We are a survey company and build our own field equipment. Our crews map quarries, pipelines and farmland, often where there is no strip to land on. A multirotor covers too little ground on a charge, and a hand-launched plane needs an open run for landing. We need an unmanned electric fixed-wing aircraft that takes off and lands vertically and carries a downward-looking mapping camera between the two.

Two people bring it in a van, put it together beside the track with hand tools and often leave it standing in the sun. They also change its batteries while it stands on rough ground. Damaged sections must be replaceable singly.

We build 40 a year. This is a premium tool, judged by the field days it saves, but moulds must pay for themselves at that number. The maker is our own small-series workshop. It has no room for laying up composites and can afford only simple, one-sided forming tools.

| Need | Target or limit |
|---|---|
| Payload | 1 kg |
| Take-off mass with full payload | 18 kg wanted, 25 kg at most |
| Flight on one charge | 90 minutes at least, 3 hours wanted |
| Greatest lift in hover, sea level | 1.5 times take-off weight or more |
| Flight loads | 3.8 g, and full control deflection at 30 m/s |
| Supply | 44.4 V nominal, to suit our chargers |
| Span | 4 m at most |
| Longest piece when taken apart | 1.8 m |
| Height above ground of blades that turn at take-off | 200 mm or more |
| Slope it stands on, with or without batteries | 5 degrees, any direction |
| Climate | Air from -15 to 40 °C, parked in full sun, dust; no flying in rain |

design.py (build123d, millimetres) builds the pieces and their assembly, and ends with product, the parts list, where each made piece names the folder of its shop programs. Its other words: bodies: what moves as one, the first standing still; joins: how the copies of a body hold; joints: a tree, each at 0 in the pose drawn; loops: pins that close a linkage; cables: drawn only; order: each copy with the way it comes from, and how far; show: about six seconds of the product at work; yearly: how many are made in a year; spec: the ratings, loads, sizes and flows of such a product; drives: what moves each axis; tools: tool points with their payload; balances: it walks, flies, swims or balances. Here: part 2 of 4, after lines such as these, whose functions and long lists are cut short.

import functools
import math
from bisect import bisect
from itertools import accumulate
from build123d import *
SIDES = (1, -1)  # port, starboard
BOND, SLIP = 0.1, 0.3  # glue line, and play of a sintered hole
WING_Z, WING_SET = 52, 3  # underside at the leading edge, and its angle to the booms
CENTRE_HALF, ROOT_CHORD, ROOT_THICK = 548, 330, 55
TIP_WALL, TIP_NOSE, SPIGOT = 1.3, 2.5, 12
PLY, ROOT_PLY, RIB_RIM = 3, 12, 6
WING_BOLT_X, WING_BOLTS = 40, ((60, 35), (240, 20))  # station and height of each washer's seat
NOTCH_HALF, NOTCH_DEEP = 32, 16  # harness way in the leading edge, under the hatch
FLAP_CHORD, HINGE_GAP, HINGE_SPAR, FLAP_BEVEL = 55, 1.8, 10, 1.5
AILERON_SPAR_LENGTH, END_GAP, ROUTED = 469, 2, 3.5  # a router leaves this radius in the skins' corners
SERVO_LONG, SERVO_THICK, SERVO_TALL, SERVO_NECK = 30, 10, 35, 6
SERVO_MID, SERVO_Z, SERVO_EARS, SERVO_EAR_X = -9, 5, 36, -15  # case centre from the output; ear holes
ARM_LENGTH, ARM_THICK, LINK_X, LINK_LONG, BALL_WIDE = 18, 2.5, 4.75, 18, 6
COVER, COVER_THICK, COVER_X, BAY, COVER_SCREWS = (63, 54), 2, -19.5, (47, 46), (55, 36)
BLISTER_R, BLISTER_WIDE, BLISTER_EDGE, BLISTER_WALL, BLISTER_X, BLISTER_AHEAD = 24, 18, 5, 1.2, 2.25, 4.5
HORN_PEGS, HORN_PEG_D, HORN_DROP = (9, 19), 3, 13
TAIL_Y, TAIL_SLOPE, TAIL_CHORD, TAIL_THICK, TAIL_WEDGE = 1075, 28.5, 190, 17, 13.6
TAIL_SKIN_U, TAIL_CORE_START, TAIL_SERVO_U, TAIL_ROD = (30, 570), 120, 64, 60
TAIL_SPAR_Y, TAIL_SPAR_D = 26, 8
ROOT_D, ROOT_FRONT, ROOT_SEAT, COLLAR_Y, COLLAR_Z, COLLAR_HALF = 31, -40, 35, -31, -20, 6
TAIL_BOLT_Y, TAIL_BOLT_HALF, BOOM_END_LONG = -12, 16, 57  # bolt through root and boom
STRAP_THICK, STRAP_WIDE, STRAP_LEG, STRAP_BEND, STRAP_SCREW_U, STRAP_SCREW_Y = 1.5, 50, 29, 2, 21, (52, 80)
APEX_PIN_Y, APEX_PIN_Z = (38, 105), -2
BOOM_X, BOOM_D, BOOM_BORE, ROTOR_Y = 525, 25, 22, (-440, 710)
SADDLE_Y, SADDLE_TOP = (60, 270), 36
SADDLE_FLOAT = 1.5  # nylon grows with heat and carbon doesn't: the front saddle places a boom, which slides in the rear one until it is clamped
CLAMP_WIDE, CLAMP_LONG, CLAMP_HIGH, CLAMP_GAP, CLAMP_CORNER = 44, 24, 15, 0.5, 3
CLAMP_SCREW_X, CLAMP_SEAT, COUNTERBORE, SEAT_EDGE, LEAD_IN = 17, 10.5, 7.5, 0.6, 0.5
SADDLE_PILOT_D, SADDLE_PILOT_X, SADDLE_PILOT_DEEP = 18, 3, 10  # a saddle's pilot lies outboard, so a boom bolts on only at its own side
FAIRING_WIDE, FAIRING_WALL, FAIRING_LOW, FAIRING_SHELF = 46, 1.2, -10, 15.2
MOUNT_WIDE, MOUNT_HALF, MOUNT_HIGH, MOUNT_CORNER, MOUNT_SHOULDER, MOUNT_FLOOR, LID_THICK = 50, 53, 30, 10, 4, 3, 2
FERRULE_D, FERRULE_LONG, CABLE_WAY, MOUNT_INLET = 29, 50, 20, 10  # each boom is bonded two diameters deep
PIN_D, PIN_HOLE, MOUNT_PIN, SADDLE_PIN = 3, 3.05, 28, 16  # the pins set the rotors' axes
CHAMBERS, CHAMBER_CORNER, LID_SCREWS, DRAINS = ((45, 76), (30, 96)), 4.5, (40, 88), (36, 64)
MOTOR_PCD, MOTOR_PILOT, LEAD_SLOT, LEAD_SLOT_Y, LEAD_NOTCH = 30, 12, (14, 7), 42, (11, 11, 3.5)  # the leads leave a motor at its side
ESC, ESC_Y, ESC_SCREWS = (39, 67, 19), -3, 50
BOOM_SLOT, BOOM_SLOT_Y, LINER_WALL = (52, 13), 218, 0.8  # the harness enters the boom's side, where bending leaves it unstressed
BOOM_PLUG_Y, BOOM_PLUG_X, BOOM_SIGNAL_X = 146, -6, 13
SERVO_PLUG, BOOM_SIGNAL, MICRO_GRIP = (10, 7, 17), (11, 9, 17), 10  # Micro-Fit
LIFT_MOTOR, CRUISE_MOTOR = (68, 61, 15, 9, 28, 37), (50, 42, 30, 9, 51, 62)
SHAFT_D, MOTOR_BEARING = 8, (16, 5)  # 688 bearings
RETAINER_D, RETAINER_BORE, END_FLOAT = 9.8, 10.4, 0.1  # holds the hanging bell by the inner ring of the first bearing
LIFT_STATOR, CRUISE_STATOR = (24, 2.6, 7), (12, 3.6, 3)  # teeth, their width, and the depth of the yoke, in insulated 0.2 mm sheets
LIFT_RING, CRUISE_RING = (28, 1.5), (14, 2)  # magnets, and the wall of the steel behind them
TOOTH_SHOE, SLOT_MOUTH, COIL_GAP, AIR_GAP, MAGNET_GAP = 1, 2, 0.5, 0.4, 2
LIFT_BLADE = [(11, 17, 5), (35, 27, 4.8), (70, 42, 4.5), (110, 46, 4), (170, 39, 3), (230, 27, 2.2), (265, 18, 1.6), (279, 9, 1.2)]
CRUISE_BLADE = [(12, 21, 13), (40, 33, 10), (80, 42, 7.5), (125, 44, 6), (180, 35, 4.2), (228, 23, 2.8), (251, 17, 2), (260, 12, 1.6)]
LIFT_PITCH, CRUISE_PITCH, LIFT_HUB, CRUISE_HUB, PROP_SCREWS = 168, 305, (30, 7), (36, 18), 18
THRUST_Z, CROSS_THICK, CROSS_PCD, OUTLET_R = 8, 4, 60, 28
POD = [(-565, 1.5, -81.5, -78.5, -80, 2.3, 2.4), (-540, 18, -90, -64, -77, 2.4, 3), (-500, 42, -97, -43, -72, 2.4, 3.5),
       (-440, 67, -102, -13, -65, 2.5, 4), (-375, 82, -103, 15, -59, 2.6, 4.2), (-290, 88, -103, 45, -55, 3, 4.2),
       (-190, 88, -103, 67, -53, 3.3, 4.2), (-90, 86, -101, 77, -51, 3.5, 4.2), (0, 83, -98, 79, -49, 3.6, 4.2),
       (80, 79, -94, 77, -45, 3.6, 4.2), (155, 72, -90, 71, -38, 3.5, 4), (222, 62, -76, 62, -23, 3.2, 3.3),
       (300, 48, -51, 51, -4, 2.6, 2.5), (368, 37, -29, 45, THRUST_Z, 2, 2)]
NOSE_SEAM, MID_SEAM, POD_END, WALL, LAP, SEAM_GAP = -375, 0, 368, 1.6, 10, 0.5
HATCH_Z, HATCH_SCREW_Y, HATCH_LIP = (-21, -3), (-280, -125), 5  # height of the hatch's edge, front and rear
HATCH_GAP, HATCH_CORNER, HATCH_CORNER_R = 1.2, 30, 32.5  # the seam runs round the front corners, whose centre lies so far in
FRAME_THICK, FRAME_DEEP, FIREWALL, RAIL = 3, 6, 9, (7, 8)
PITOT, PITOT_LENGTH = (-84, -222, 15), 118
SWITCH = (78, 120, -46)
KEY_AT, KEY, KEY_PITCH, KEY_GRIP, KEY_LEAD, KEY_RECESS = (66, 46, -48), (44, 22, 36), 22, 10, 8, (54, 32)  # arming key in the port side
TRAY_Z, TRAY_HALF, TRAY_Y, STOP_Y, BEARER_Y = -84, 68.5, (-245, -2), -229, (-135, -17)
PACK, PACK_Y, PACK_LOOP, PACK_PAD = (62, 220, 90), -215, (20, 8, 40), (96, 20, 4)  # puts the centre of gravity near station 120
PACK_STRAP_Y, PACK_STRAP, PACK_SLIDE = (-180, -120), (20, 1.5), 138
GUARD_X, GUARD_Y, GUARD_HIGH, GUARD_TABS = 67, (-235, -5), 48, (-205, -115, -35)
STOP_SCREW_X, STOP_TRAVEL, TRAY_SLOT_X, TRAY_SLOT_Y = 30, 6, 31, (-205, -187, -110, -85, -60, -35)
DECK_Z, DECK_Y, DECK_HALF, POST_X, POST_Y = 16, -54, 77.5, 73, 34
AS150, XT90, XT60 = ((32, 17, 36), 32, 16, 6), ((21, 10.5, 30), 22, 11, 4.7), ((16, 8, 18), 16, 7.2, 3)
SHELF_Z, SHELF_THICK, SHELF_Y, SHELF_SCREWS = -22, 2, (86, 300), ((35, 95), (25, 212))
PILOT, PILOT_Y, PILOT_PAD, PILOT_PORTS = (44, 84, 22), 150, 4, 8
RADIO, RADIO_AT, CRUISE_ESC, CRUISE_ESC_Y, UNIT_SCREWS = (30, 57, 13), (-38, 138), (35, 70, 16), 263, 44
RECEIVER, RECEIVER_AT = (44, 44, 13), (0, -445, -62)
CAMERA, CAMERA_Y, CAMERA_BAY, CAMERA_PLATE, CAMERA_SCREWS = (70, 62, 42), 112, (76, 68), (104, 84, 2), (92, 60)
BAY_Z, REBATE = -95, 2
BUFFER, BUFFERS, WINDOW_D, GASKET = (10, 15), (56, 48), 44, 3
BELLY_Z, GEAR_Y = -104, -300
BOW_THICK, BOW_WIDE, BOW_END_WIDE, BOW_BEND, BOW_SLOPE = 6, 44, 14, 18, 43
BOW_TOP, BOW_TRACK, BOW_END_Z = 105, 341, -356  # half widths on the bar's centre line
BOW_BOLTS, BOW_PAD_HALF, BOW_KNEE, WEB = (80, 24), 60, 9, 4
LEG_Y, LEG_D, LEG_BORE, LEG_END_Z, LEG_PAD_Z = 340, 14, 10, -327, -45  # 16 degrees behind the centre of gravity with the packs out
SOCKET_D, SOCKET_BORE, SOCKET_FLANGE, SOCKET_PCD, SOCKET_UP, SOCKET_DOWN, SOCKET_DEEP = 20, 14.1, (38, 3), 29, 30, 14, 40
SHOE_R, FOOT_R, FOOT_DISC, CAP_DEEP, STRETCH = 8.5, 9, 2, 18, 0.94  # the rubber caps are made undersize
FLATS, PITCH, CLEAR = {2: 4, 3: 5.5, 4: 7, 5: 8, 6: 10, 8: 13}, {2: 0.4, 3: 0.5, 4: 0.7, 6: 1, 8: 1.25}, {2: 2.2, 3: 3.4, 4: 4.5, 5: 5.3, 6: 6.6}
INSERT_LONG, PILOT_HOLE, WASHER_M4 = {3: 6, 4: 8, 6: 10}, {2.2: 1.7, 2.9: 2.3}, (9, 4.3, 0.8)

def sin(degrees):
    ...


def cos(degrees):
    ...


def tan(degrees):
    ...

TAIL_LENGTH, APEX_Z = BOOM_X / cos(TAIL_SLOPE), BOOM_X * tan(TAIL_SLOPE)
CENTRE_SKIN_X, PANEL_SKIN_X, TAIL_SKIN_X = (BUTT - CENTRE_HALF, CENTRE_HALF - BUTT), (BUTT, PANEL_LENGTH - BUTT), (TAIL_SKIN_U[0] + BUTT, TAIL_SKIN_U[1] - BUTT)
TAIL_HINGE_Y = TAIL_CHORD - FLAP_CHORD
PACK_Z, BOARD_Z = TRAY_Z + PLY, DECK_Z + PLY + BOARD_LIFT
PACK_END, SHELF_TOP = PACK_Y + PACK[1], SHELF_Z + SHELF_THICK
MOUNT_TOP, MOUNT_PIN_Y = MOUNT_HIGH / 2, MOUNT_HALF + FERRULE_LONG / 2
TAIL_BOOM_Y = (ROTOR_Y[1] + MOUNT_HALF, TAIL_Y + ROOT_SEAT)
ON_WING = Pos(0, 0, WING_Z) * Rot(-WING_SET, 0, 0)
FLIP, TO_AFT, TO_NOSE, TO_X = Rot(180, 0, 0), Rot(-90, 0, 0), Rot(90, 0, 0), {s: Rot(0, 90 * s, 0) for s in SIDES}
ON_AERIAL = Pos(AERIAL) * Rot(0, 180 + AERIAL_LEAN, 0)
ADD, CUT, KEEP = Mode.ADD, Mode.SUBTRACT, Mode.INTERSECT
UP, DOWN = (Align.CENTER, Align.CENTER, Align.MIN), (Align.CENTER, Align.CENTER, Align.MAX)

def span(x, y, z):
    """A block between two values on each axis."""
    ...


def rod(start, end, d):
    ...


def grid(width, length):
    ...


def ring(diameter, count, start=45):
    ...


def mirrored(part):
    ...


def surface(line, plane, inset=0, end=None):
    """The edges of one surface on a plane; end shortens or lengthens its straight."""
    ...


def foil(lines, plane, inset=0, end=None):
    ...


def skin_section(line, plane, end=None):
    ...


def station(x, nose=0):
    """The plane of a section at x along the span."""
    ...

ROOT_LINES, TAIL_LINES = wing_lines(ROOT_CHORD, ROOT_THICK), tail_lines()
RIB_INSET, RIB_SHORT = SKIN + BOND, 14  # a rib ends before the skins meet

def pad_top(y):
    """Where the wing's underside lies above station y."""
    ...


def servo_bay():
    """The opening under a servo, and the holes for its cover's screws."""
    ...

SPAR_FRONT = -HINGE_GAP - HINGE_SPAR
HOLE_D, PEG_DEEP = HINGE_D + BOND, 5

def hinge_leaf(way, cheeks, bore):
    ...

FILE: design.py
def make_hinge_fork():
    return hinge_leaf(-1, ((-1.35, -0.6), (0.6, 1.35)), None)


def make_hinge_eye():
    return hinge_leaf(1, ((-0.5, 0.5),), 1.06)


def make_control_horn():
    with BuildPart() as horn:
        with BuildSketch(), Locations((0, sum(HORN_PEGS) / 2)):
            RectangleRounded(12, 19, 3)
        extrude(amount=-1.5)
        with BuildSketch(Plane.YZ):
            Polygon((5, -1), (-2.5, 2.5 - HORN_DROP), (2, -HORN_DROP - 2.8), (HORN_PEGS[1] + 3, -1), align=None)
            with Locations((0, -HORN_DROP)):
                Circle(3.6)
                Circle(CLEAR[2] / 2, mode=CUT)
        extrude(amount=ARM_THICK / 2, both=True)
        with Locations([(0, y, 0) for y in HORN_PEGS]):
            Cylinder(HORN_PEG_D / 2, PEG_DEEP - 1, align=UP)
        chamfer(horn.edges().group_by(Axis.Z)[-1], 0.4)
    return horn.part


def make_servo_case():
    """The output turns about x, with the middle of its arm at x = 0."""
    with BuildPart() as case:
        with BuildSketch(Plane.YZ.offset(-SERVO_NECK)), Locations((SERVO_MID, 0)):
            RectangleRounded(SERVO_LONG, SERVO_THICK, 1)
        extrude(amount=-SERVO_TALL)
        with BuildSketch(Plane.YZ.offset(SERVO_EAR_X)), Locations((SERVO_MID, 0)):
            RectangleRounded(SERVO_EARS + 6, SERVO_THICK, 1)
            with GridLocations(SERVO_EARS, 0, 2, 1):
                Circle(1.2, mode=CUT)
        extrude(amount=2)
        add(rod((-SERVO_NECK, 0, 0), (2 - SERVO_NECK, 0, 0), 9))
        add(rod((-SERVO_NECK - 6, 0, 0), (0, 0, 0), 5.05), mode=CUT)
    return case.part


def make_servo_arm():
    with BuildPart() as arm:
        with BuildSketch(Plane.YZ):
            Polygon((-4, 0), (-3, -ARM_LENGTH), (3, -ARM_LENGTH), (4, 0), align=None)
            with Locations((0, -ARM_LENGTH)):
                Circle(3)
                Circle(CLEAR[2] / 2, mode=CUT)
        extrude(amount=ARM_THICK / 2, both=True)
        add(rod((2.1 - SERVO_NECK, 0, 0), (ARM_THICK / 2, 0, 0), 8.5))
        add(rod((-SERVO_NECK - 5.9, 0, 0), (0, 0, 0), 5))  # splined output shaft
        add(rod((0, 0, 0), (ARM_THICK / 2 + 1.2, 0, 0), 5))  # head of the arm's screw
    return arm.part


def make_servo_cover():
    """Carries the servo on two posts, and closes its bay; the slot for the arm also drains it."""
    with BuildPart() as cover:
        with BuildSketch(), Locations((COVER_X, 0)):
            RectangleRounded(*COVER, 5)
        extrude(amount=-COVER_THICK)
        chamfer(cover.edges().group_by(Axis.Z)[0], 0.8)
        with BuildSketch():
            SlotOverall(BAY[1] - 4, ARM_THICK + 2, rotation=90)
            with Locations([(COVER_X + x, y) for x, y in grid(*COVER_SCREWS)]):
                Circle(1.25)
        extrude(amount=-COVER_THICK, mode=CUT)
        for y in (-SERVO_EARS / 2, SERVO_EARS / 2):
            add(span((SERVO_EAR_X - 10, SERVO_EAR_X), (y - 2.8, y + 2.8), (0, SERVO_Z + 3.5)))
            add(rod((SERVO_EAR_X - 10, y, SERVO_Z), (SERVO_EAR_X, y, SERVO_Z), PILOT_HOLE[2.2]), mode=CUT)
    return cover.part


def make_servo_blister():
    """Shields the arm from ahead, and leaves its screw free; the servo's output lies on the x axis."""
    with BuildPart() as blister:
        for inset, mode in ((0, ADD), (BLISTER_WALL, CUT)):
            with BuildSketch() as section:
                Rectangle(BLISTER_WIDE - 2 * inset, BLISTER_R - inset, align=(Align.CENTER, Align.MIN))
                fillet(section.vertices().group_by(Axis.Y)[-1], BLISTER_EDGE - inset)
            revolve(axis=Axis.X, mode=mode)
        add(span((-BLISTER_WIDE, BLISTER_WIDE), (-BLISTER_R, -BLISTER_AHEAD), (-BLISTER_R, -SERVO_Z - COVER_THICK)), mode=KEEP)
    return blister.part


def make_servo_frame():
    with BuildPart() as frame:
        with BuildSketch():
            RectangleRounded(*COVER, 5)
            RectangleRounded(*BAY, ROUTED, mode=CUT)
        extrude(amount=4)
        with Locations(grid(*COVER_SCREWS)):
            Cylinder(3.2, 8, align=UP)
            Hole(PILOT_HOLE[2.2] / 2)
    return frame.part


def make_link_ball():
    with BuildPart() as ball:
        Sphere(2.5)
        Box(4, 6, 6, mode=KEEP)
        add(rod((ARM_THICK / 2 - LINK_X, 0, 0), (ARM_THICK / 2 + BALL_WIDE - LINK_X, 0, 0), 3.4))
        add(rod((-5, 0, 0), (5, 0, 0), 2.05), mode=CUT)
    return ball.part


def make_ball_link():
    with BuildPart() as link:
        add(rod((-1.5, 0, 0), (1.5, 0, 0), 8))
        add(span((-1.2, 1.2), (3, 7), (-2, 2)))
        add(rod((0, 6, 0), (0, LINK_LONG, 0), 5.5))
        add(rod((0, 8, 0), (0, LINK_LONG, 0), 3), mode=CUT)
        Sphere(2.53, mode=CUT)
    return link.part


# ---------------------------------------------------------------- tail

TAIL_BAY_Y = TAIL_HINGE_Y - TAIL_ROD + SERVO_MID
TAIL_BAY = Pos(TAIL_SERVO_U - COVER_X, TAIL_BAY_Y, -TAIL_THICK / 2)
TAIL_RIB_END = TAIL_HINGE_Y + SPAR_FRONT


def tail_skin(which):
    with BuildPart() as skin:
        extrude(skin_section(TAIL_LINES[which], station(TAIL_SKIN_X[0]), TAIL_HINGE_Y - HINGE_GAP), TAIL_SKIN_X[1] - TAIL_SKIN_X[0], dir=(1, 0, 0))
    return skin.part


def make_tail_upper_skin():
    return tail_skin(0)


def make_left_tail_skin():
    with BuildPart() as skin:
        add(tail_skin(1))
        extrude(TAIL_BAY * servo_bay(), 3, both=True, mode=CUT)
    return skin.part


def make_right_tail_skin():
    return mirrored(make_left_tail_skin())


def tail_stub(outer, seam):
    """A full section from outer to the skins' seam, with a spigot that enters the skins and takes the spar."""
    way = math.copysign(1, seam - outer)
    with BuildPart() as stub:
        extrude(foil(TAIL_LINES, station(outer)), abs(seam - outer), dir=(way, 0, 0))
        extrude(foil(TAIL_LINES, station(seam), RIB_INSET, TAIL_RIB_END), SPIGOT - 2, dir=(way, 0, 0))
        add(rod((seam - way * 8, TAIL_SPAR_Y, 0), (seam + way * SPIGOT, TAIL_SPAR_Y, 0), TAIL_SPAR_D + 2 * BOND), mode=CUT)
    return stub.part


@functools.cache
def make_left_apex_cap():
    upright, seam = Rot(0, -TAIL_SLOPE, 0), TAIL_SKIN_U[0]
    with BuildPart() as cap:
        add(tail_stub(-TAIL_THICK, seam))
        add(upright * span((-100, 0), (-1, TAIL_CHORD + 1), (-100, 100)), mode=CUT)
        for y in STRAP_SCREW_Y:
            add(rod((STRAP_SCREW_U, y, -TAIL_THICK), (STRAP_SCREW_U, y, INSERT_LONG[3] + 2 - TAIL_THICK / 2), 4), mode=CUT)
        for y in APEX_PIN_Y:
            add(upright * rod((0, y, APEX_PIN_Z), (8, y, APEX_PIN_Z), 3.2), mode=CUT)
        with BuildSketch(Plane.YZ.offset(seam + SPIGOT)), Locations((TAIL_BAY_Y, 0), (TAIL_BAY_Y + 36, 0)):
            SlotOverall(17, 10)
        extrude(amount=-seam, mode=CUT)
    return cap.part


def make_right_apex_cap():
    return mirrored(make_left_apex_cap())


@functools.cache
def make_left_tail_root():
    """Sleeve on the tail boom: a bolt through both locks it, and a slit collar takes up the play; behind the boom lies the servo's connector"""
    level, r = Pos(TAIL_LENGTH, 0, 0) * Rot(0, -TAIL_SLOPE, 0), ROOT_D / 2
    with BuildPart() as root:
        with BuildSketch(Plane(level)):
            with BuildLine():
                Polyline((0, TAIL_CHORD + 8), (0, ROOT_FRONT), (r - 1.5, ROOT_FRONT), (r, ROOT_FRONT + 3), (r, 85))
                TangentArc((r, 85), (2, TAIL_CHORD + 8), tangent=(0, 1))
                Line((2, TAIL_CHORD + 8), (0, TAIL_CHORD + 8))
            make_face()
        revolve(axis=Axis((TAIL_LENGTH, 0, 0), (0, 1, 0)))
        add(tail_stub(TAIL_LENGTH, TAIL_SKIN_U[1]))
        add(level * span((-COLLAR_HALF, COLLAR_HALF), (COLLAR_Y - 6, COLLAR_Y + 6), (COLLAR_Z - 5.5, -10)))
        bolt = [(s * TAIL_BOLT_HALF, TAIL_BOLT_Y, 0) for s in SIDES]
        add(level * rod(*bolt, WASHER_M4[0] + 2))
        add(level * rod(*bolt, WASHER_M4[1]), mode=CUT)
        with BuildSketch(Plane(level)):
            grip, bore, seat, room = (BOOM_D + BOND) / 2, (BOOM_D + SLIP) / 2, CABLE_WAY / 2, r - 2.5
            Polygon((0, ROOT_FRONT), (grip + 0.6, ROOT_FRONT), (grip, ROOT_FRONT + 1), (grip, COLLAR_Y + 10), (bore, COLLAR_Y + 12), (bore, ROOT_SEAT), (seat, ROOT_SEAT), (seat, ROOT_SEAT + 8),
                    (room, ROOT_SEAT + 12), (room, 100), (5, 165), (0, 165), align=None)
        revolve(axis=Axis((TAIL_LENGTH, 0, 0), (0, 1, 0)), mode=CUT)
        add(level * span((-0.75, 0.75), (ROOT_FRONT, -5), (-30, 0)), mode=CUT)
        add(level * rod((-COLLAR_HALF, COLLAR_Y, COLLAR_Z), (COLLAR_HALF, COLLAR_Y, COLLAR_Z), CLEAR[4]), mode=CUT)
        with BuildSketch(Plane.YZ.offset(TAIL_LENGTH)), Locations((TAIL_BAY_Y + 8, 0)):
            SlotOverall(44, 10)
        extrude(amount=TAIL_SKIN_U[1] - SPIGOT - TAIL_LENGTH, mode=CUT)
    return root.part


def make_right_tail_root():
    return mirrored(make_left_tail_root())


def make_apex_strap():
    """Origin on the apex line, in the panels' middle planes."""
    def at(u, depth, s):
        return s * (u * cos(TAIL_SLOPE) - depth * sin(TAIL_SLOPE)), -u * sin(TAIL_SLOPE) - depth * cos(TAIL_SLOPE)

    top, under = TAIL_THICK / 2, TAIL_THICK / 2 + STRAP_THICK
    with BuildPart() as strap:
        with BuildSketch(Plane.XZ) as bent:
            Polygon(at(STRAP_LEG, top, -1), at(STRAP_LEG, under, -1), (0, -under / cos(TAIL_SLOPE)), at(STRAP_LEG, under, 1), at(STRAP_LEG, top, 1), (0, -top / cos(TAIL_SLOPE)), align=None)
            fillet(bent.vertices().group_by(Axis.X)[2].sort_by(Axis.Y)[0], STRAP_BEND)
            fillet(bent.vertices().sort_by(Axis.Y)[-1], STRAP_BEND + STRAP_THICK)
        extrude(amount=STRAP_WIDE / 2, both=True)
        for s in SIDES:
            for y in STRAP_SCREW_Y:
                y -= sum(STRAP_SCREW_Y) / 2
                add(Rot(0, s * TAIL_SLOPE, 0) * rod((s * STRAP_SCREW_U, y, 0), (s * STRAP_SCREW_U, y, -TAIL_THICK), CLEAR[3]), mode=CUT)
    return strap.part


# ---------------------------------------------------------------- booms and drives; y runs along the boom's axis

def boom_tube(front, rear, cross_holes):
    with BuildPart() as tube:
        with BuildSketch(Plane.XZ.offset(-front)):
            Circle(BOOM_D / 2)
            Circle(BOOM_BORE / 2, mode=CUT)
        extrude(amount=front - rear)
        for y, d in cross_holes:
            add(rod((-BOOM_D, y, 0), (BOOM_D, y, 0), d), mode=CUT)
    return tube.part


def make_lift_boom():
    with BuildPart() as boom:
        add(boom_tube(ROTOR_Y[0] + MOUNT_HALF, ROTOR_Y[1] - MOUNT_HALF, [(ROTOR_Y[0] + MOUNT_PIN_Y, PIN_HOLE), (ROTOR_Y[1] - MOUNT_PIN_Y, PIN_HOLE)]))
        add(rod((0, SADDLE_Y[0], 0), (0, SADDLE_Y[0], BOOM_D), PIN_HOLE), mode=CUT)
        with BuildSketch(Plane.YZ), Locations((BOOM_SLOT_Y, 0)):
            SlotOverall(*BOOM_SLOT)
        extrude(amount=BOOM_D, mode=CUT)
    return boom.part


def make_tail_boom():
    return boom_tube(*TAIL_BOOM_Y, [(ROTOR_Y[1] + MOUNT_PIN_Y, PIN_HOLE), (TAIL_Y + TAIL_BOLT_Y, WASHER_M4[1])])


def make_boom_liner():  # keeps the harness off the carbon's cut edge
    outside = Plane.YZ.offset(BOOM_D / 2)
    with BuildPart() as liner:
        for grown, deep in ((-2 * BOND, -4), (2, LINER_WALL)):
            with BuildSketch(outside):
                SlotOverall(*(side + grown for side in BOOM_SLOT))
                SlotOverall(*(side - 2 * (BOND + LINER_WALL) for side in BOOM_SLOT), mode=CUT)
            extrude(amount=deep)
    return liner.part


def make_boom_end():  # backs the tube at the tail's bolt and carries the servo's socket
    """The boom's end lies on z = 0."""
    r, bolt_z = BOOM_BORE / 2 - BOND, TAIL_BOLT_Y - ROOT_SEAT
    with BuildPart() as end:
        Cylinder(r, BOOM_END_LONG, align=DOWN)
        chamfer(end.edges().group_by(Axis.Z)[0], LEAD_IN)
        add(rod((0, 0, -6), (0, 0, -BOOM_END_LONG), 2 * (r - WALL)), mode=CUT)
        add(rod((1.2 - r, 0, bolt_z), (r - 1.2, 0, bolt_z), WASHER_M4[0]))
        add(rod((-r, 0, bolt_z), (r, 0, bolt_z), CLEAR[4]), mode=CUT)
        Box(SERVO_PLUG[0] + 2 * BOND, SERVO_PLUG[1] + 2 * BOND, SERVO_PLUG[2], mode=CUT)
    return end.part


def make_boom_fairing():
    """Closes the pylon between the saddles round the boom's plugs, and drains along the boom."""
    front, rear, half = SADDLE_Y[0] + CLAMP_LONG / 2 + BOND, SADDLE_Y[1] - CLAMP_LONG / 2 - SADDLE_FLOAT, FAIRING_WIDE / 2
    inner, ends = half - FAIRING_WALL, (front + 5, rear - 5)
    with BuildPart() as fairing:
        with BuildSketch(Plane.YZ):
            Polygon((front, FAIRING_LOW), (rear, FAIRING_LOW), *[(y, pad_top(y) - SEAM_GAP) for y in (rear, front)], align=None)
        extrude(amount=half, both=True)
        fillet(fairing.edges().filter_by(Axis.Y).group_by(Axis.Z)[0], 3)
        add(span((-inner, inner), ends, (FAIRING_LOW + 2, WING_Z)), mode=CUT)
        add(span((-inner, inner), (front + FAIRING_WALL, rear - FAIRING_WALL), (FAIRING_SHELF, WING_Z)), mode=CUT)
        add(span((-BOOM_D / 2 - 1, BOOM_D / 2 + 1), ends, (FAIRING_LOW, 0)), mode=CUT)
        with BuildSketch(Plane.XZ.offset(-front)), Locations((0, -BOOM_D / 2)):
            SlotCenterToCenter(BOOM_D, BOOM_D + 2 * BOND, rotation=90)
        extrude(amount=front - rear, mode=CUT)
        add(span((-inner, inner), (BOOM_PLUG_Y + 1, BOOM_PLUG_Y + XT90[1]), (FAIRING_SHELF - 2, FAIRING_SHELF)))  # shelf for the plugs
    return fairing.part


def clamp_outline(top, corner):
    """Half a clamp, seen along the boom: the seat has the tube's size, and the gap lets the screws squeeze it."""
    with BuildSketch() as outline:
        with Locations((0, (CLAMP_GAP + top) / 2)):
            Rectangle(CLAMP_WIDE, top - CLAMP_GAP)
        if corner:
            fillet(outline.vertices().group_by(Axis.Y)[-1], corner)
        Circle(BOOM_D / 2, mode=CUT)
        fillet([v for v in outline.vertices() if abs(v.X) < BOOM_D / 2], SEAT_EDGE)
    return outline.sketch


def make_clamp_cap():
    with BuildPart() as cap:
        extrude(Plane.XZ * clamp_outline(CLAMP_HIGH, CLAMP_CORNER), CLAMP_LONG / 2, both=True)
        with Locations([(s * CLAMP_SCREW_X, 0, CLAMP_HIGH) for s in SIDES]):
            CounterBoreHole(CLEAR[4] / 2, COUNTERBORE / 2, CLAMP_HIGH - CLAMP_SEAT)
    return cap.part


def make_boom_saddle():
    with BuildPart() as saddle:
        extrude(Plane.XZ * clamp_outline(SADDLE_TOP, 0), CLAMP_LONG / 2, both=True)
        with Locations((0, 0, SADDLE_TOP)):
            Hole(PIN_HOLE / 2)
            with Locations((SADDLE_PILOT_X, 0)):
                CounterSinkHole(SADDLE_PILOT_D / 2, SADDLE_PILOT_D / 2 + LEAD_IN, SADDLE_PILOT_DEEP, 90)
            with GridLocations(2 * CLAMP_SCREW_X, 0, 2, 1):
                Hole(CLEAR[4] / 2)
    return saddle.part


def chamber_outline():
    with BuildSketch() as chamber:
        for size in CHAMBERS:
            RectangleRounded(*size, CHAMBER_CORNER)
    return chamber.sketch


def mount_plan(ends):
    """Rounded at a free end, and nearly square behind a ferrule."""
    with BuildSketch() as plan:
        Rectangle(MOUNT_WIDE, 2 * MOUNT_HALF)
        for way, group in ((-1, 0), (1, -1)):
            fillet(plan.vertices().group_by(Axis.Y)[group], MOUNT_SHOULDER if way in ends else MOUNT_CORNER)
    return plan.sketch


def motor_mount(ends):
    """A drained box for the speed controller, with the motor under its floor and a ferrule for a boom at the named ends."""
    mouth, bore = MOUNT_HALF + FERRULE_LONG, (BOOM_D + BOND) / 2
    with BuildPart() as mount:
        extrude(mount_plan(ends), MOUNT_TOP, both=True)
        for way in ends:
            with BuildSketch():
                wall = [(bore, MOUNT_HALF), (FERRULE_D / 2, MOUNT_HALF), (FERRULE_D / 2, mouth), (bore + LEAD_IN, mouth), (bore, mouth - LEAD_IN)]
                Polygon(*[(way * x, way * y) for x, y in wall], align=None)
            revolve(axis=Axis.Y)
            add(rod((0, 0, 0), (0, way * MOUNT_HALF, 0), CABLE_WAY), mode=CUT)
            add(rod((-FERRULE_D, way * MOUNT_PIN_Y, 0), (FERRULE_D, way * MOUNT_PIN_Y, 0), PIN_HOLE), mode=CUT)
        extrude(Plane.XY.offset(MOUNT_TOP) * chamber_outline(), MOUNT_FLOOR - MOUNT_HIGH, mode=CUT)
        with BuildSketch():
            Circle(MOTOR_PILOT / 2)
            with Locations(*ring(MOTOR_PCD, 4), *grid(*DRAINS)):
                Circle(CLEAR[4] / 2)
            with Locations((0, LEAD_SLOT_Y)):
                SlotOverall(*LEAD_SLOT)
        extrude(amount=-MOUNT_TOP, mode=CUT)
        with Locations([(x, y, MOUNT_TOP) for x, y in grid(*LID_SCREWS)]):
            Hole(1.5, 7)
            Hole(1.25, 9)
    return mount.part


def make_front_mount():
    with BuildPart() as mount:
        add(motor_mount((-1,)))
        add(rod((0, 0, 0), (0, MOUNT_HALF, 0), MOUNT_INLET), mode=CUT)  # cooling air, which leaves by the drains
    return mount.part


def make_rear_mount():
    return motor_mount((-1, 1))


def make_mount_lid():  # leads the speed controller's heat into the mount
    with BuildPart() as lid:
        with BuildSketch():
            RectangleRounded(MOUNT_WIDE, 2 * MOUNT_HALF, MOUNT_CORNER)
            with Locations(grid(*LID_SCREWS)):
                Circle(CLEAR[3] / 2, mode=CUT)
        extrude(amount=LID_THICK)
        with Locations((0, ESC_Y, 0)), GridLocations(0, ESC_SCREWS, 1, 2):
            Hole(CLEAR[3] / 2)
    return lid.part


def cased_unit(size, screws, fins=0):
    """Electronics in a case that stands on z = 0, with two M3 holes in that face."""
    with BuildPart() as unit:
        with BuildSketch():
            RectangleRounded(*size[:2], 2)
        extrude(amount=size[2])
        with GridLocations(0, screws, 1, 2):
            Hole(1.5, 6)
        if fins:
            with Locations((0, 0, size[2])), GridLocations(4, 0, fins, 1):
                Box(1.5, size[1] - 30, 4, align=UP)
    return unit.part


def make_lift_controller():
    return cased_unit(ESC, ESC_SCREWS)

def make_cruise_controller():
    return cased_unit(CRUISE_ESC, UNIT_SCREWS, 8)


def bearing_heights(motor):
    return 1, motor[4] - MOTOR_BEARING[1] - 1


def motor_base(motor):
    """Mounting face on z = 0, with four M4 holes, a pilot, a notch for the leads and the tube that carries bearings and stator."""
    d, _, _, base, top, _ = motor
    seat, tube, lip = MOTOR_BEARING[0] / 2, MOTOR_BEARING[0] / 2 + 2, RETAINER_BORE / 2
    low, high = bearing_heights(motor)
    with BuildPart() as part:
        with BuildSketch(Plane.XZ):
            Polygon((lip, -2), (MOTOR_PILOT / 2 - 0.05, -2), (MOTOR_PILOT / 2 - 0.05, 0), (d / 2 - 5, 0), (d / 2 - 1, 4), (d / 2 - 1, base - 0.6), (d / 2 - 3, base - 0.6), (d / 2 - 5, 6),
                    (tube, 6), (tube, top - 1), (seat, top - 1), (seat, high), (seat - 1.5, high), (seat - 1.5, low + MOTOR_BEARING[1]), (seat, low + MOTOR_BEARING[1]), (seat, low), (lip, low), align=None)
        revolve(axis=Axis.Z)
        with Locations(ring(MOTOR_PCD, 4)):
            Hole(2, 6)
        if d > 2 * MOTOR_PCD:
            with PolarLocations(d / 2 - 10, 6):
                Hole(3.5, 7)  # cooling air
        add(span((-LEAD_NOTCH[0] / 2, LEAD_NOTCH[0] / 2), (-d / 2, LEAD_NOTCH[1] - d / 2), (0, base)), mode=CUT)
    return part.part


def motor_stator(motor, teeth, tooth, yoke):
    """A stack of sheets with a coil on every tooth."""
    _, d, stack, base, top, _ = motor
    hub, middle = MOTOR_BEARING[0] / 2 + 2, Plane.XY.offset((base + top) / 2)
    with BuildPart() as stator:
        with BuildSketch(middle):
            Circle(d / 2)
            Circle(d / 2 - TOOTH_SHOE, mode=CUT)
            with PolarLocations(d / 2, teeth, 180 / teeth):
                Rectangle(6, SLOT_MOUTH, mode=CUT)
            Circle(hub + yoke)
            with PolarLocations(d / 4, teeth):
                Rectangle(d / 2 - TOOTH_SHOE, tooth)
            Circle(hub, mode=CUT)
        extrude(amount=stack / 2, both=True)
        with BuildSketch(middle):
            Circle(d / 2 - TOOTH_SHOE - COIL_GAP)
            Circle(hub + yoke + COIL_GAP, mode=CUT)
            with PolarLocations(d / 4, teeth, 180 / teeth):
                Rectangle(d / 2, COIL_GAP, mode=CUT)
        extrude(amount=(top - base) / 2 - COIL_GAP, both=True)
    return stator.part


def motor_ring(motor, magnets, wall):
    """The bell's steel ring with its magnets."""
    d, stator, stack, base, top, _ = motor
    with BuildPart() as part:
        with BuildSketch(Plane.XY.offset(base)):
            Circle(d / 2)
            Circle(d / 2 - wall, mode=CUT)
        extrude(amount=top - base)
        with BuildSketch(Plane.XY.offset((base + top) / 2)):
            Circle(d / 2 - wall / 2)
            Circle(stator / 2 + AIR_GAP, mode=CUT)
            with PolarLocations(stator / 2, magnets):
                Rectangle(10, MAGNET_GAP, mode=CUT)
        extrude(amount=stack / 2, both=True)
    return part.part


def motor_bell(motor):
    """The bell's vented cone, with the shaft, its retainer and the propeller's seat."""
    d, _, _, _, top, seat = motor
    shaft, stop = SHAFT_D / 2 - 0.02, bearing_heights(motor)[0] - END_FLOAT
    with BuildPart() as bell:
        with BuildSketch(Plane.XZ):  # the screwed retainer is one with the shaft
            Polygon((0, -1), (RETAINER_D / 2, -1), (RETAINER_D / 2, stop), (shaft, stop), (shaft, top - 0.9), (5.5, top - 0.9), (5.5, top + 2), (d / 2 - 12, top + 2), (d / 2 - 3, top), (d / 2, top),
                    (d / 2 - 1, top + 1.5), (14, seat - 2), (14, seat), (0, seat), align=None)
        revolve(axis=Axis.Z)
        with Locations((0, 0, seat)), PolarLocations(d / 4 + 6, 6, 30):
            Hole(d / 8 - 3.5, seat - top)
    return bell.part


def make_lift_motor_base():
    return motor_base(LIFT_MOTOR)


def make_lift_motor_stator():
    return motor_stator(LIFT_MOTOR, *LIFT_STATOR)


def make_lift_motor_ring():
    return motor_ring(LIFT_MOTOR, *LIFT_RING)


def make_lift_motor_bell():
    with BuildPart() as bell:
        add(motor_bell(LIFT_MOTOR))
        with Locations((0, 0, LIFT_MOTOR[5])):
            with GridLocations(PROP_SCREWS, 0, 2, 1):
                Hole(1.5, 6)
            Cylinder(2.98, LIFT_HUB[1] - 2, align=UP)  # pilot for the propeller
    return bell.part


def make_cruise_motor_base():
    return motor_base(CRUISE_MOTOR)


def make_cruise_motor_stator():
    return motor_stator(CRUISE_MOTOR, *CRUISE_STATOR)


def make_cruise_motor_ring():
    return motor_ring(CRUISE_MOTOR, *CRUISE_RING)


def make_cruise_motor_bell():
    with BuildPart() as bell:
        add(motor_bell(CRUISE_MOTOR))
        with Locations((0, 0, CRUISE_MOTOR[5])):
            Cylinder(SHAFT_D / 2, CRUISE_HUB[1] + 14, align=UP)  # M8 stud; the seat's knurl is not drawn
        chamfer(bell.edges().group_by(Axis.Z)[-1], 0.8)
    return bell.part


def propeller(blade, pitch, hub, bore, hand=1):
    """Two blades along x on a hub that stands on z = 0; turning with its hand about z, it blows toward +z."""
    def section(r, chord, thick):
        angle = min(math.degrees(math.atan(pitch / (2 * math.pi * r))), 0.45 * r)
        plane = Plane((r, 0, hub[1] / 2), x_dir=(0, -hand * cos(angle), sin(angle)), z_dir=(hand, 0, 0))
        nose, edge = plane.from_local_coords((-0.45 * chord, 0)), plane.from_local_coords((0.55 * chord, 0))
        return Face(Wire([Edge.make_bezier(nose, plane.from_local_coords((-0.45 * chord, k * thick)), plane.from_local_coords((0.1 * chord, k * thick)), edge) for k in (0.85, -0.48)]))

    with BuildPart() as one:
        loft([section(*row) for row in blade])
    with BuildPart() as prop:
        Cylinder(hub[0] / 2, hub[1], align=UP)
        with PolarLocations(0, 2):
            add(one.part)
        Hole(bore / 2)
    return prop.part


def make_lift_propeller(hand):
    with BuildPart() as prop:
        add(propeller(LIFT_BLADE, LIFT_PITCH, LIFT_HUB, 6, hand))
        with GridLocations(PROP_SCREWS, 0, 2, 1):
            Hole(1.55)
    return prop.part


def make_pusher_propeller():
    return propeller(CRUISE_BLADE, CRUISE_PITCH, CRUISE_HUB, SHAFT_D + 0.05)


def make_propeller_plate():
    with BuildPart() as plate:
        with BuildSketch():
            Circle(LIFT_HUB[0] / 2 - 1)
            with GridLocations(PROP_SCREWS, 0, 2, 1):
                Circle(CLEAR[3] / 2, mode=CUT)
        extrude(amount=LID_THICK)
    return plate.part


def make_cross_plate():
    with BuildPart() as plate:
        with BuildSketch() as cross:
            Circle(MOTOR_PCD / 2 + 7)
            for angle in (45, 135):
                SlotCenterToCenter(CROSS_PCD, 13, rotation=angle)
            fillet([v for v in cross.vertices() if abs(Vector(v).length - MOTOR_PCD / 2 - 7) < 0.01 and abs(v.Y) > 1], 3)
            Circle(MOTOR_PILOT / 2 + 0.1, mode=CUT)
            with Locations(*ring(MOTOR_PCD, 4), *ring(CROSS_PCD, 4)):
                Circle(CLEAR[4] / 2, mode=CUT)
        extrude(amount=CROSS_THICK)
    return plate.part


# ---------------------------------------------------------------- landing gear

BOW_MID_R = BOW_BEND + BOW_THICK / 2
BOW_FLAT = BOW_TOP - BOW_MID_R * tan(BOW_SLOPE / 2)  # straight lengths: half of the top, a leg, a foot
BOW_LEG = (BOW_TRACK - BOW_TOP) / cos(BOW_SLOPE) - BOW_MID_R * (tan(BOW_SLOPE / 2) + tan(45 - BOW_SLOPE / 2))
BOW_FOOT = BELLY_Z - BOW_THICK / 2 - (BOW_TRACK - BOW_TOP) * tan(BOW_SLOPE) - BOW_MID_R * tan(45 - BOW_SLOPE / 2) - BOW_END_Z


def make_landing_bow():
    """The top face lies on z = 0."""
    outer = BOW_BEND + BOW_THICK
    shoulder = Pos(BOW_FLAT, 0, -outer) * Rot(0, BOW_SLOPE, 0) * Pos(0, 0, outer)
    knee = shoulder * Pos(BOW_LEG, 0, 0)
    ankle = knee * Pos(0, 0, -outer) * Rot(0, 90 - BOW_SLOPE, 0) * Pos(0, 0, outer)
    with BuildPart() as bow:
        add(span((0, BOW_FLAT), (-BOW_WIDE / 2, BOW_WIDE / 2), (-BOW_THICK, 0)))
        for place, wide, angle in ((Pos(BOW_FLAT, 0, 0), BOW_WIDE, BOW_SLOPE), (knee, BOW_END_WIDE, 90 - BOW_SLOPE)):
            with BuildSketch(Plane(place * Pos(0, 0, -BOW_THICK / 2) * TO_X[1])):
                Rectangle(BOW_THICK, wide)
            revolve(axis=Axis((place * Pos(0, 0, -outer)).position, (0, 1, 0)), revolution_arc=angle)
        with BuildSketch(Plane(shoulder)):
            Polygon((0, -BOW_WIDE / 2), (BOW_LEG, -BOW_END_WIDE / 2), (BOW_LEG, BOW_END_WIDE / 2), (0, BOW_WIDE / 2), align=None)
        extrude(amount=-BOW_THICK)
        add(ankle * span((0, BOW_FOOT), (-BOW_END_WIDE / 2, BOW_END_WIDE / 2), (-BOW_THICK, 0)))
        mirror(about=Plane.YZ)
        with Locations(grid(*BOW_BOLTS)):
            Hole(CLEAR[6] / 2, BOW_THICK)
    return bow.part


def make_bow_shoe():
    with BuildPart() as shoe:
        with BuildSketch(Plane.YZ):
            Circle(SHOE_R)
            Rectangle(2 * SHOE_R, CAP_DEEP, align=(Align.CENTER, Align.MIN))
        extrude(amount=BOW_THICK / 2 + 1.5, both=True)
        Box(STRETCH * BOW_THICK, STRETCH * BOW_END_WIDE, CAP_DEEP, align=UP, mode=CUT)
    return shoe.part


LEG_LENGTH = LEG_PAD_Z - SOCKET_DOWN + SOCKET_DEEP - LEG_END_Z - FOOT_DISC


def make_rear_leg():
    with BuildPart() as leg:
        with BuildSketch():
            Circle(LEG_D / 2)
            Circle(LEG_BORE / 2, mode=CUT)
        extrude(amount=LEG_LENGTH)
    return leg.part


def make_foot_disc():  # keeps the tube's end from cutting through the rubber
    with BuildPart() as disc:
        Cylinder(LEG_D / 2, FOOT_DISC, align=UP)
    return disc.part


def make_leg_socket():
    """The flange's seat lies on z = 0."""
    r, flange, bore = SOCKET_D / 2, SOCKET_FLANGE[0] / 2, SOCKET_BORE / 2
    floor = SOCKET_DEEP - SOCKET_DOWN
    with BuildPart() as socket:
        with BuildSketch(Plane.XZ):
            Polygon((bore + LEAD_IN, -SOCKET_DOWN), (r - LEAD_IN, -SOCKET_DOWN), (r, LEAD_IN - SOCKET_DOWN), (r, -SOCKET_FLANGE[1]), (flange, -SOCKET_FLANGE[1]), (flange, 0), (r, 0),
                    (r, SOCKET_UP - 1), (r - 1, SOCKET_UP), (0, SOCKET_UP), (0, floor), (bore, floor), (bore, LEAD_IN - SOCKET_DOWN), align=None)
        revolve(axis=Axis.Z)
        with Locations(ring(SOCKET_PCD, 4)):
            Hole(CLEAR[3] / 2)
    return socket.part


def make_leg_foot():
    with BuildPart() as foot:
        with BuildSketch(Plane.XZ):
            with BuildLine():
                Polyline((0, -FOOT_R), (0, 0), (STRETCH * LEG_D / 2, 0), (STRETCH * LEG_D / 2, CAP_DEEP), (FOOT_R - 0.7, CAP_DEEP), (FOOT_R, 0))
                RadiusArc((FOOT_R, 0), (0, -FOOT_R), FOOT_R)
            make_face()
        revolve(axis=Axis.Z)
    return foot.part


# ---------------------------------------------------------------- pod

def pod_row(y):
    """The pod's row at any station, on curves through the given rows that never overshoot them."""
    rates = [[(v - u) / (b[0] - a[0]) for u, v in zip(a, b)] for a, b in zip(POD, POD[1:])]
    slopes = [rates[0], *([2 * p * q / (p + q) if p * q > 0 else 0 for p, q in zip(a, b)] for a, b in zip(rates, rates[1:])), rates[-1]]
    k = min(max(bisect([row[0] for row in POD], y) - 1, 0), len(POD) - 2)
    h = POD[k + 1][0] - POD[k][0]
    t = (y - POD[k][0]) / h
    return [(1 + 2 * t) * (1 - t) ** 2 * a + t * (1 - t) ** 2 * h * p + t * t * (3 - 2 * t) * b + t * t * (t - 1) * h * q for a, b, p, q in zip(POD[k], POD[k + 1], slopes[k], slopes[k + 1])]


def pod_half(y, z):
    """Half the pod's width at a point above its widest line."""
    _, half, _, top, mid, n, _ = pod_row(y)
    return half * (1 - ((z - mid) / (top - mid)) ** n) ** (1 / n)


def pod_section(y, inset=0):
    row, ahead = pod_row(y), pod_row(y + 1)
    half, bottom, top = (row[i] + way * inset * math.hypot(1, ahead[i] - row[i]) for i, way in ((1, -1), (2, 1), (3, -1)))
    mid, edges = row[4], []
    for high, power in ((top - mid, row[5]), (bottom - mid, row[6])):
        turns = [k * 180 / 400 for k in range(401)]
        fine = [Vector(half * math.copysign(abs(cos(t)) ** (2 / power), cos(t)), y, mid + high * (sin(t) ** (2 / power) if 0 < t < 180 else 0)) for t in turns]
        run = [0, *accumulate((b - a).length for a, b in zip(fine, fine[1:]))]
        spots = [(bisect(run, s := run[-1] * k / 14) - 1, s) for k in range(1, 14)]
        points = [fine[0], *(fine[i] + (fine[i + 1] - fine[i]) * ((s - run[i]) / (run[i + 1] - run[i])) for i, s in spots), fine[-1]]
        edges.append(Edge.make_spline(points, [Vector(0, 0, way * math.copysign(run[-1] / 14, high)) for way in (1, -1)], parameters=list(range(15)), scale=False))
    return Face(Wire(edges))


@functools.cache
def pod_loft(front, rear, inset=0):
    steps = 9
    return Solid.make_loft([pod_section(front + (rear - front) * k / steps, inset).outer_wire() for k in range(steps + 1)])


def pod_frame(y):
    """What a ring frame takes from the room inside the shell."""
    hole = Solid.extrude(pod_section(y, FRAME_DEEP).moved(Pos(0, -FRAME_THICK, 0)), (0, 2 * FRAME_THICK, 0))
    return span((-100, 100), (y - FRAME_THICK / 2, y + FRAME_THICK / 2), (-110, 100)) - hole


def pod_lap(y, way):
    """The lap that enters the next section."""
    return Solid.extrude(Face(pod_section(y, WALL + 0.25).outer_wire(), [pod_section(y, 2 * WALL + 0.25).outer_wire()]), (0, way * LAP, 0))


def hatch_edge(y):
    return HATCH_Z[0] + (HATCH_Z[1] - HATCH_Z[0]) * (y - NOSE_SEAM) / (MID_SEAM - NOSE_SEAM)


def by_hatch_edge(low, high, front=NOSE_SEAM - 20, rear=MID_SEAM + 20):
    """All between two heights over the hatch's edge."""
    corners = [(-100, y, hatch_edge(y) + z) for y, z in ((front, low), (rear, low), (rear, high), (front, high))]
    return Solid.extrude(Face(Wire.make_polygon(corners)), (200, 0, 0))


def hatch_corner(gap):
    """What the rounding of the hatch's front corners leaves to the body."""
    with BuildPart() as corner:
        with BuildSketch(Plane.YZ), Locations((NOSE_SEAM, HATCH_Z[0])):
            Rectangle(2 * HATCH_CORNER, 2 * HATCH_CORNER)
            with Locations((HATCH_CORNER, HATCH_CORNER)):
                Circle(HATCH_CORNER_R - gap, mode=CUT)
        extrude(amount=110, both=True)
    return corner.part


def hatch_screw(y):
    """Height of a hatch screw, its lug's face and its head's seat."""
    z = hatch_edge(y) + HATCH_LIP + 5
    return z, round(pod_half(y - 6, z + 6) - WALL - 1), math.ceil(pod_half(y + 4, z - 4))


def wing_seat(depth):
    """The wing and all above it, grown downward and aft by depth."""
    under = surface(ROOT_LINES[1], station(-100), -depth, ROOT_CHORD + 1 + depth)
    a, b = under[0] @ 0, under[-1] @ 1
    over = Wire.make_polygon([b, (b.X, b.Y, 100), (a.X, a.Y - 10, 100), (a.X, a.Y - 10, a.Z), a], close=False)
    return ON_WING * Solid.extrude(Face(Wire([*under, *over.edges()])), (200, 0, 0))


def make_nose():
    _, y, z = RECEIVER_AT
    with BuildPart() as room:
        add(pod_loft(POD[0][0] + 8, NOSE_SEAM + 1, WALL))
        add(pod_frame(NOSE_SEAM - FRAME_THICK / 2), mode=CUT)
        add(span((-100, 100), (y - 26, y + 26), (z - 2, z)), mode=CUT)  # shelf for the satellite receiver
    with BuildPart() as nose:
        add(pod_loft(POD[0][0], NOSE_SEAM))
        add(room.part, mode=CUT)
        add(pod_lap(NOSE_SEAM, 1))
    return nose.part


def make_fore_body():
    front, rear, corner = NOSE_SEAM + LAP + 1, MID_SEAM - LAP - 1, hatch_corner(0)
    with BuildPart() as room:
        add(pod_loft(NOSE_SEAM - 1, MID_SEAM + 1, WALL))
        add(by_hatch_edge(-4, 200, front, rear) - pod_loft(NOSE_SEAM, MID_SEAM, 2 * WALL + 0.3), mode=CUT)  # the rim's lip
        add(by_hatch_edge(-RAIL[1], -2, front, rear) - pod_loft(NOSE_SEAM, MID_SEAM, RAIL[0]), mode=CUT)  # rails stiffen the open rim
        for s in SIDES:  # two webs over the landing bow, which run up both sides to the rim
            with BuildSketch(Plane.XZ.offset(s * BOW_BOLTS[1] / 2 - GEAR_Y)):
                knee = [(100, -110), (100, 0), (TRAY_HALF + 10, 0), (TRAY_HALF + 2, TRAY_Z + BOW_KNEE), (BOW_PAD_HALF, TRAY_Z)]
                Polygon(*knee, *[(-x, z) for x, z in knee[::-1]], align=None)
            extrude(amount=WEB, both=True, mode=CUT)
        with BuildSketch(Plane((0, GEAR_Y, TRAY_Z))), GridLocations(BOW_BOLTS[0], 0, 2, 1):  # a boss for each pair of bolts
            SlotCenterToCenter(BOW_BOLTS[1] + 12, 18, rotation=90)
        extrude(amount=BELLY_Z - TRAY_Z, mode=CUT)
        for y in (STOP_Y, *BEARER_Y):
            add(span((-100, 100), (y - 1.5, y + 1.5), (-110, TRAY_Z)), mode=CUT)
        for s in SIDES:  # keels tie the bow's bolts to the tray's bearers
            add(span((s * (BOW_BOLTS[0] - WEB) / 2, s * (BOW_BOLTS[0] + WEB) / 2), (front + 1, STOP_Y), (-110, TRAY_Z)), mode=CUT)
            add(rod((s * STOP_SCREW_X, STOP_Y, -110), (s * STOP_SCREW_X, STOP_Y, TRAY_Z), 11), mode=CUT)
    with BuildPart() as body:
        add(pod_loft(NOSE_SEAM, MID_SEAM))
        add(room.part, mode=CUT)
        add(by_hatch_edge(HATCH_LIP, 200) - corner, mode=CUT)
        add(by_hatch_edge(0, 20) - corner - (pod_loft(NOSE_SEAM - 1, MID_SEAM + 1, WALL + 0.3) & span((-100, 100), (front, rear), (-110, 100))), mode=CUT)
        with BuildSketch(Plane.XY.offset(BELLY_Z)), Locations((0, GEAR_Y)):
            RectangleRounded(2 * BOW_PAD_HALF, BOW_WIDE, 4)
        extrude(amount=6)
        with Locations([(x, GEAR_Y + y, BELLY_Z) for x, y in grid(*BOW_BOLTS)]):
            Hole(3.5, INSERT_LONG[6] + 3)
        for s in SIDES:
            add(rod((s * STOP_SCREW_X, STOP_Y, TRAY_Z), (s * STOP_SCREW_X, STOP_Y, TRAY_Z - INSERT_LONG[4] - 3), 5), mode=CUT)
            for y in HATCH_SCREW_Y:
                z, face, _ = hatch_screw(y)
                add(span((s * (face - 8), s * face), (y - 5, y + 5), (z - 20, z + 5)))
                add(span((s * face, s * (pod_half(y - 5, z - 13) - WALL / 2)), (y - 5, y + 5), (z - 20, z - 13)))
                add(rod((s * (face - 8), y, z), (s * face, y, z), 4), mode=CUT)
            for y in (DECK_Y - POST_Y, DECK_Y + POST_Y):  # posts for the power deck
                add(span((s * (POST_X - 4), s * (POST_X + 4)), (y - 4, y + 4), (-30, DECK_Z)))
                add(span((s * POST_X, s * (pod_half(y, -12) - WALL / 2)), (y - 1.5, y + 1.5), (-30, -12)))
                add(rod((s * POST_X, y, DECK_Z), (s * POST_X, y, DECK_Z - 9), PILOT_HOLE[2.9]), mode=CUT)
        with Locations(ON_AERIAL):
            Cylinder(7, 5.5, align=DOWN)
            Hole(3.25, 7)
        with BuildSketch(Plane.XY.offset(BELLY_Z)), Locations((0, -105)), GridLocations(14, 0, 5, 1):
            SlotOverall(40, 6, rotation=90)  # cooling inlet
        extrude(amount=10, mode=CUT)
    return body.part


def make_hatch():
    x, y, z = PITOT
    front, rear = NOSE_SEAM + HATCH_GAP, MID_SEAM + 4
    with BuildPart() as hatch:
        add(pod_loft(front, rear))
        add(pod_loft(front - 1, rear + 1, WALL), mode=CUT)
        add(by_hatch_edge(-200, HATCH_GAP), mode=CUT)
        add(hatch_corner(HATCH_GAP), mode=CUT)
        add(span((-100, 100), (MID_SEAM - SEAM_GAP, 20), (-100, WING_Z + 20)), mode=CUT)
        add(ON_WING * Solid.extrude(foil(ROOT_LINES, station(-100), -SEAM_GAP), (200, 0, 0)), mode=CUT)
        for s in SIDES:
            for at in HATCH_SCREW_Y:
                high, face, seat = hatch_screw(at)
                add(rod((s * face, at, high), (s * seat, at, high), 8))
                add(rod((s * face, at, high), (s * seat, at, high), CLEAR[3]), mode=CUT)
        with BuildSketch(Plane((x, y, z))):  # blister that holds the pitot probe
            Polygon((0, -28), (4.5, -28), (6, -18), (6, 22), (2, 44), (0, 44), align=None)
        revolve(axis=Axis((x, y, z), (0, 1, 0)))
        add(rod((x, y - 28, z), (x, y, z), 6.1), mode=CUT)
        add(span((x - 2, x + 12), (y, y + 22), (z - 2.5, z + 2.5)), mode=CUT)
    return hatch.part


def make_mid_body():
    thrust, key = Pos(0, POD_END, THRUST_Z) * TO_AFT, Pos(KEY_AT) * TO_X[1]
    with BuildPart() as room:
        add(pod_loft(MID_SEAM - 1, POD_END - FIREWALL, WALL))
        add(wing_seat(2.5), mode=CUT)
        add(pod_frame(MID_SEAM + FRAME_THICK / 2), mode=CUT)
        for y, _ in WING_BOLTS:  # frames and bosses under the wing bolts
            add(pod_frame(y), mode=CUT)
            add(ON_WING * span((-100, 100), (y - 2, y + 6), (-16, 0)), mode=CUT)
            for s in SIDES:
                add(ON_WING * rod((s * WING_BOLT_X, y, 0), (s * WING_BOLT_X, y, -17), 15), mode=CUT)
        stop, bay = PACK_END + PACK_PAD[2], CAMERA_Y - CAMERA_BAY[1] / 2
        add(span((-50, 50), (stop, stop + WEB), (-110, PACK_Z + 22)), mode=CUT)  # end stop of the packs, braced to the camera bay
        for x in (-20, 0, 20):
            with BuildSketch(Plane.YZ.offset(x)):
                Polygon((stop, -110), (bay, -110), (bay, BAY_Z + 8), (stop, PACK_Z + 20), align=None)
            extrude(amount=WALL / 2, both=True, mode=CUT)
        with Locations(key):  # sleeve and well of the arming socket
            Box(KEY[0] + WEB, KEY[1] + WEB, 2 * (KEY[2] + 2), mode=CUT)
            with Locations((0, 0, -2)):
                Box(KEY_RECESS[0] + WEB, KEY_RECESS[1] + WEB, KEY[2], align=UP, mode=CUT)
        for x, y in SHELF_SCREWS:
            add(span((-100, 100), (y - 1.5, y + 1.5), (SHELF_Z - 9, SHELF_Z)), mode=CUT)
            for s in SIDES:
                add(rod((s * x, y, SHELF_Z), (s * x, y, SHELF_Z - 11), 8), mode=CUT)
        for d, high in ((SOCKET_FLANGE[0], 20), (SOCKET_D + 2 * WEB, SOCKET_UP)):  # boss of the rear leg, on a bulkhead and a keel
            add(rod((0, LEG_Y, LEG_PAD_Z), (0, LEG_Y, LEG_PAD_Z + high), d), mode=CUT)
        add(span((-100, 100), (LEG_Y - WEB / 2, LEG_Y + WEB / 2), (-110, LEG_PAD_Z + SOCKET_UP)), mode=CUT)
        with BuildSketch(Plane.YZ):
            Polygon((CAMERA_Y + CAMERA_BAY[1] / 2, -110), (POD_END, -110), (POD_END, LEG_PAD_Z + SOCKET_UP), (LEG_Y - SOCKET_D, LEG_PAD_Z + SOCKET_UP), (CAMERA_Y + CAMERA_BAY[1] / 2, BAY_Z + 12), align=None)
        extrude(amount=WEB / 2, both=True, mode=CUT)
    with BuildPart() as body:
        add(pod_loft(MID_SEAM, POD_END))
        add(wing_seat(0), mode=CUT)
        add(room.part, mode=CUT)
        add(pod_lap(MID_SEAM, -1) & span((-100, 100), (-20, 20), (-110, WING_Z - 10)))
        add(span((-100, 100), (-20, 20), (WING_Z + 9, 100)), mode=CUT)
        add(span((-NOTCH_HALF - 2, NOTCH_HALF + 2), (-20, NOTCH_DEEP), (WING_Z - 10, 100)), mode=CUT)
        with BuildSketch(Plane(ON_WING)) as opening:  # access to the avionics, under the wing
            Polygon((-52, 72), (52, 72), (34, 228), (-34, 228), align=None)
            fillet(opening.vertices(), 10)
        extrude(amount=-4, mode=CUT)
        for y, _ in WING_BOLTS:
            for s in SIDES:
                add(ON_WING * rod((s * WING_BOLT_X, y, 2), (s * WING_BOLT_X, y, -INSERT_LONG[6] - 3), 7), mode=CUT)
        for x, y in SHELF_SCREWS:
            for s in SIDES:
                add(rod((s * x, y, SHELF_Z), (s * x, y, SHELF_Z - 9), PILOT_HOLE[2.9]), mode=CUT)
        with BuildSketch(Plane((0, CAMERA_Y, BAY_Z))):  # frame of the camera bay
            RectangleRounded(*CAMERA_PLATE[:2], 8)
        extrude(amount=13)
        with BuildSketch(Plane((0, CAMERA_Y, BAY_Z))):
            RectangleRounded(*CAMERA_BAY, 5)
        extrude(amount=20, mode=CUT)
        with BuildSketch(Plane((0, CAMERA_Y, BAY_Z))):  # rebate for the gasket
            RectangleRounded(*(side + 2 * GASKET + SLIP for side in CAMERA_BAY), 5 + GASKET)
        extrude(amount=REBATE, mode=CUT)
        with Locations([(x, CAMERA_Y + y, BAY_Z) for x, y in grid(*CAMERA_SCREWS)]):
            Hole(2, INSERT_LONG[3] + 2)
        with Locations((0, LEG_Y, LEG_PAD_Z)):  # seat of the rear leg's socket
            Cylinder(SOCKET_FLANGE[0] / 2 + 1, 18, align=UP)
            Cylinder(SOCKET_FLANGE[0] / 2 + 1, 15, align=DOWN, mode=CUT)
            Hole((SOCKET_D + SLIP) / 2, SOCKET_UP + 1)
            with Locations(ring(SOCKET_PCD, 4)):
                Hole(2, INSERT_LONG[3] + 2)
        with Locations(Pos(SWITCH) * TO_X[1]):
            Cylinder(9, 7, align=DOWN)
            Hole(6.1, 9)
        with BuildSketch(Plane(key)):
            RectangleRounded(*KEY_RECESS, 4)
        extrude(amount=KEY[2], mode=CUT)
        with Locations(key):
            Box(KEY[0] + 2 * BOND, KEY[1] + 2 * BOND, KEY[2], align=DOWN, mode=CUT)
            Box(KEY[0] - WEB, KEY[1] - WEB, KEY[2] + 3, align=DOWN, mode=CUT)
        with Locations(thrust):  # firewall: motor screws, cooling outlets and the way for the leads
            Hole(MOTOR_PCD / 2 + 6, FIREWALL + 1)
            with Locations(ring(CROSS_PCD, 4)):
                Hole(2.5, FIREWALL + 1)
            with Locations(ring(2 * OUTLET_R, 2, 0)):
                Hole(4.5, FIREWALL + 1)
        with BuildSketch(Plane(thrust)), Locations((0, -OUTLET_R)):
            SlotOverall(*LEAD_SLOT)
        extrude(amount=-FIREWALL - 1, mode=CUT)
    return body.part


# ---------------------------------------------------------------- inside the pod, all

def make_battery_tray():
    with BuildPart() as tray:
        with BuildSketch():
            with Locations((0, sum(TRAY_Y) / 2)):
                RectangleRounded(2 * TRAY_HALF, TRAY_Y[1] - TRAY_Y[0], 5)
            with Locations([(s * TRAY_SLOT_X, y) for s in SIDES for y in TRAY_SLOT_Y]):
                SlotOverall(44, 12, mode=CUT)
            for s in SIDES:
                with Locations([(s * (GUARD_X + 1), y) for y in GUARD_TABS]):
                    Rectangle(PLY + 2, 20 + 2 * BOND, mode=CUT)
                with Locations((s * STOP_SCREW_X, STOP_Y)):
                    Circle(CLEAR[4] / 2, mode=CUT)
        extrude(amount=PLY)
    return tray.part


def make_cable_guard():
    """Keeps the side harness off the packs; x runs aft."""
    with BuildPart() as guard:
        with BuildSketch() as side:
            with Locations((sum(GUARD_Y) / 2, GUARD_HIGH / 2)):
                Rectangle(GUARD_Y[1] - GUARD_Y[0], GUARD_HIGH)
            fillet(side.vertices().group_by(Axis.Y)[-1], 12)
            with Locations([(y, -PLY / 2) for y in GUARD_TABS]):
                Rectangle(20, PLY)
            with Locations((sum(GUARD_Y) / 2, GUARD_HIGH / 2)), GridLocations(36, 0, 6, 1):
                RectangleRounded(27, GUARD_HIGH - 22, 6, mode=CUT)
        extrude(amount=PLY / 2, both=True)
    return guard.part


def make_pack_stop():
    """Its slots take up the scatter in the packs' length."""
    reach = PACK_Y - STOP_Y
    with BuildPart() as stop:
        with BuildSketch(Plane.YZ):
            Polygon((-12, 0), (reach, 0), (reach, 24), (reach - 3, 24), (reach - 3, 4), (-12, 4), align=None)
        extrude(amount=45, both=True)
        for x in (-42, 0, 42):
            with BuildSketch(Plane.YZ.offset(x)):
                Polygon((-12, 4), (reach - 3, 4), (reach - 3, 24), align=None)
            extrude(amount=1.5, both=True)
        with BuildSketch(), GridLocations(2 * STOP_SCREW_X, 0, 2, 1):
            SlotCenterToCenter(STOP_TRAVEL, CLEAR[4], rotation=90)
        extrude(amount=4, mode=CUT)
    return stop.part


def make_battery_pack():
    wide, proud, high = PACK_LOOP
    with BuildPart() as pack:
        Box(*PACK, align=UP)
        fillet(pack.edges().filter_by(Axis.Y), 3)
        with BuildSketch(Plane.YZ), Locations((-PACK[1] / 2, PACK[2] - 0.75 * high)):  # webbing loop to pull it by
            RectangleRounded(2 * proud, high, 6)
            RectangleRounded(2 * proud - 3, high - 3, 4.5, mode=CUT)
        extrude(amount=wide / 2, both=True)
    return pack.part


def make_pack_strap():
    """Round tray and guards, where it stays, and closed over both packs."""
    side = [(TRAY_HALF, -PLY), (TRAY_HALF, GUARD_HIGH), (PACK[0], PACK[2])]
    with BuildSketch() as held:
        Polygon(*side, *[(-x, z) for x, z in side[::-1]], align=None)
    with BuildPart() as strap:
        with BuildSketch(Plane.XZ):
            add(held.sketch)
            offset(amount=PACK_STRAP[1])
            add(held.sketch, mode=CUT)
        extrude(amount=PACK_STRAP[0] / 2, both=True)
    return strap.part


def foam_pad(width, length, thick):
    with BuildPart() as pad:
        with BuildSketch():
            RectangleRounded(width, length, 4)
        extrude(amount=thick)
    return pad.part


def make_pack_pad():  # cushions the packs' rear ends
    return foam_pad(*PACK_PAD)


def make_autopilot_pad():
    return foam_pad(PILOT[0], PILOT[1], PILOT_PAD)


def make_receiver_pad():
    return foam_pad(RECEIVER[0], RECEIVER[1], 2)
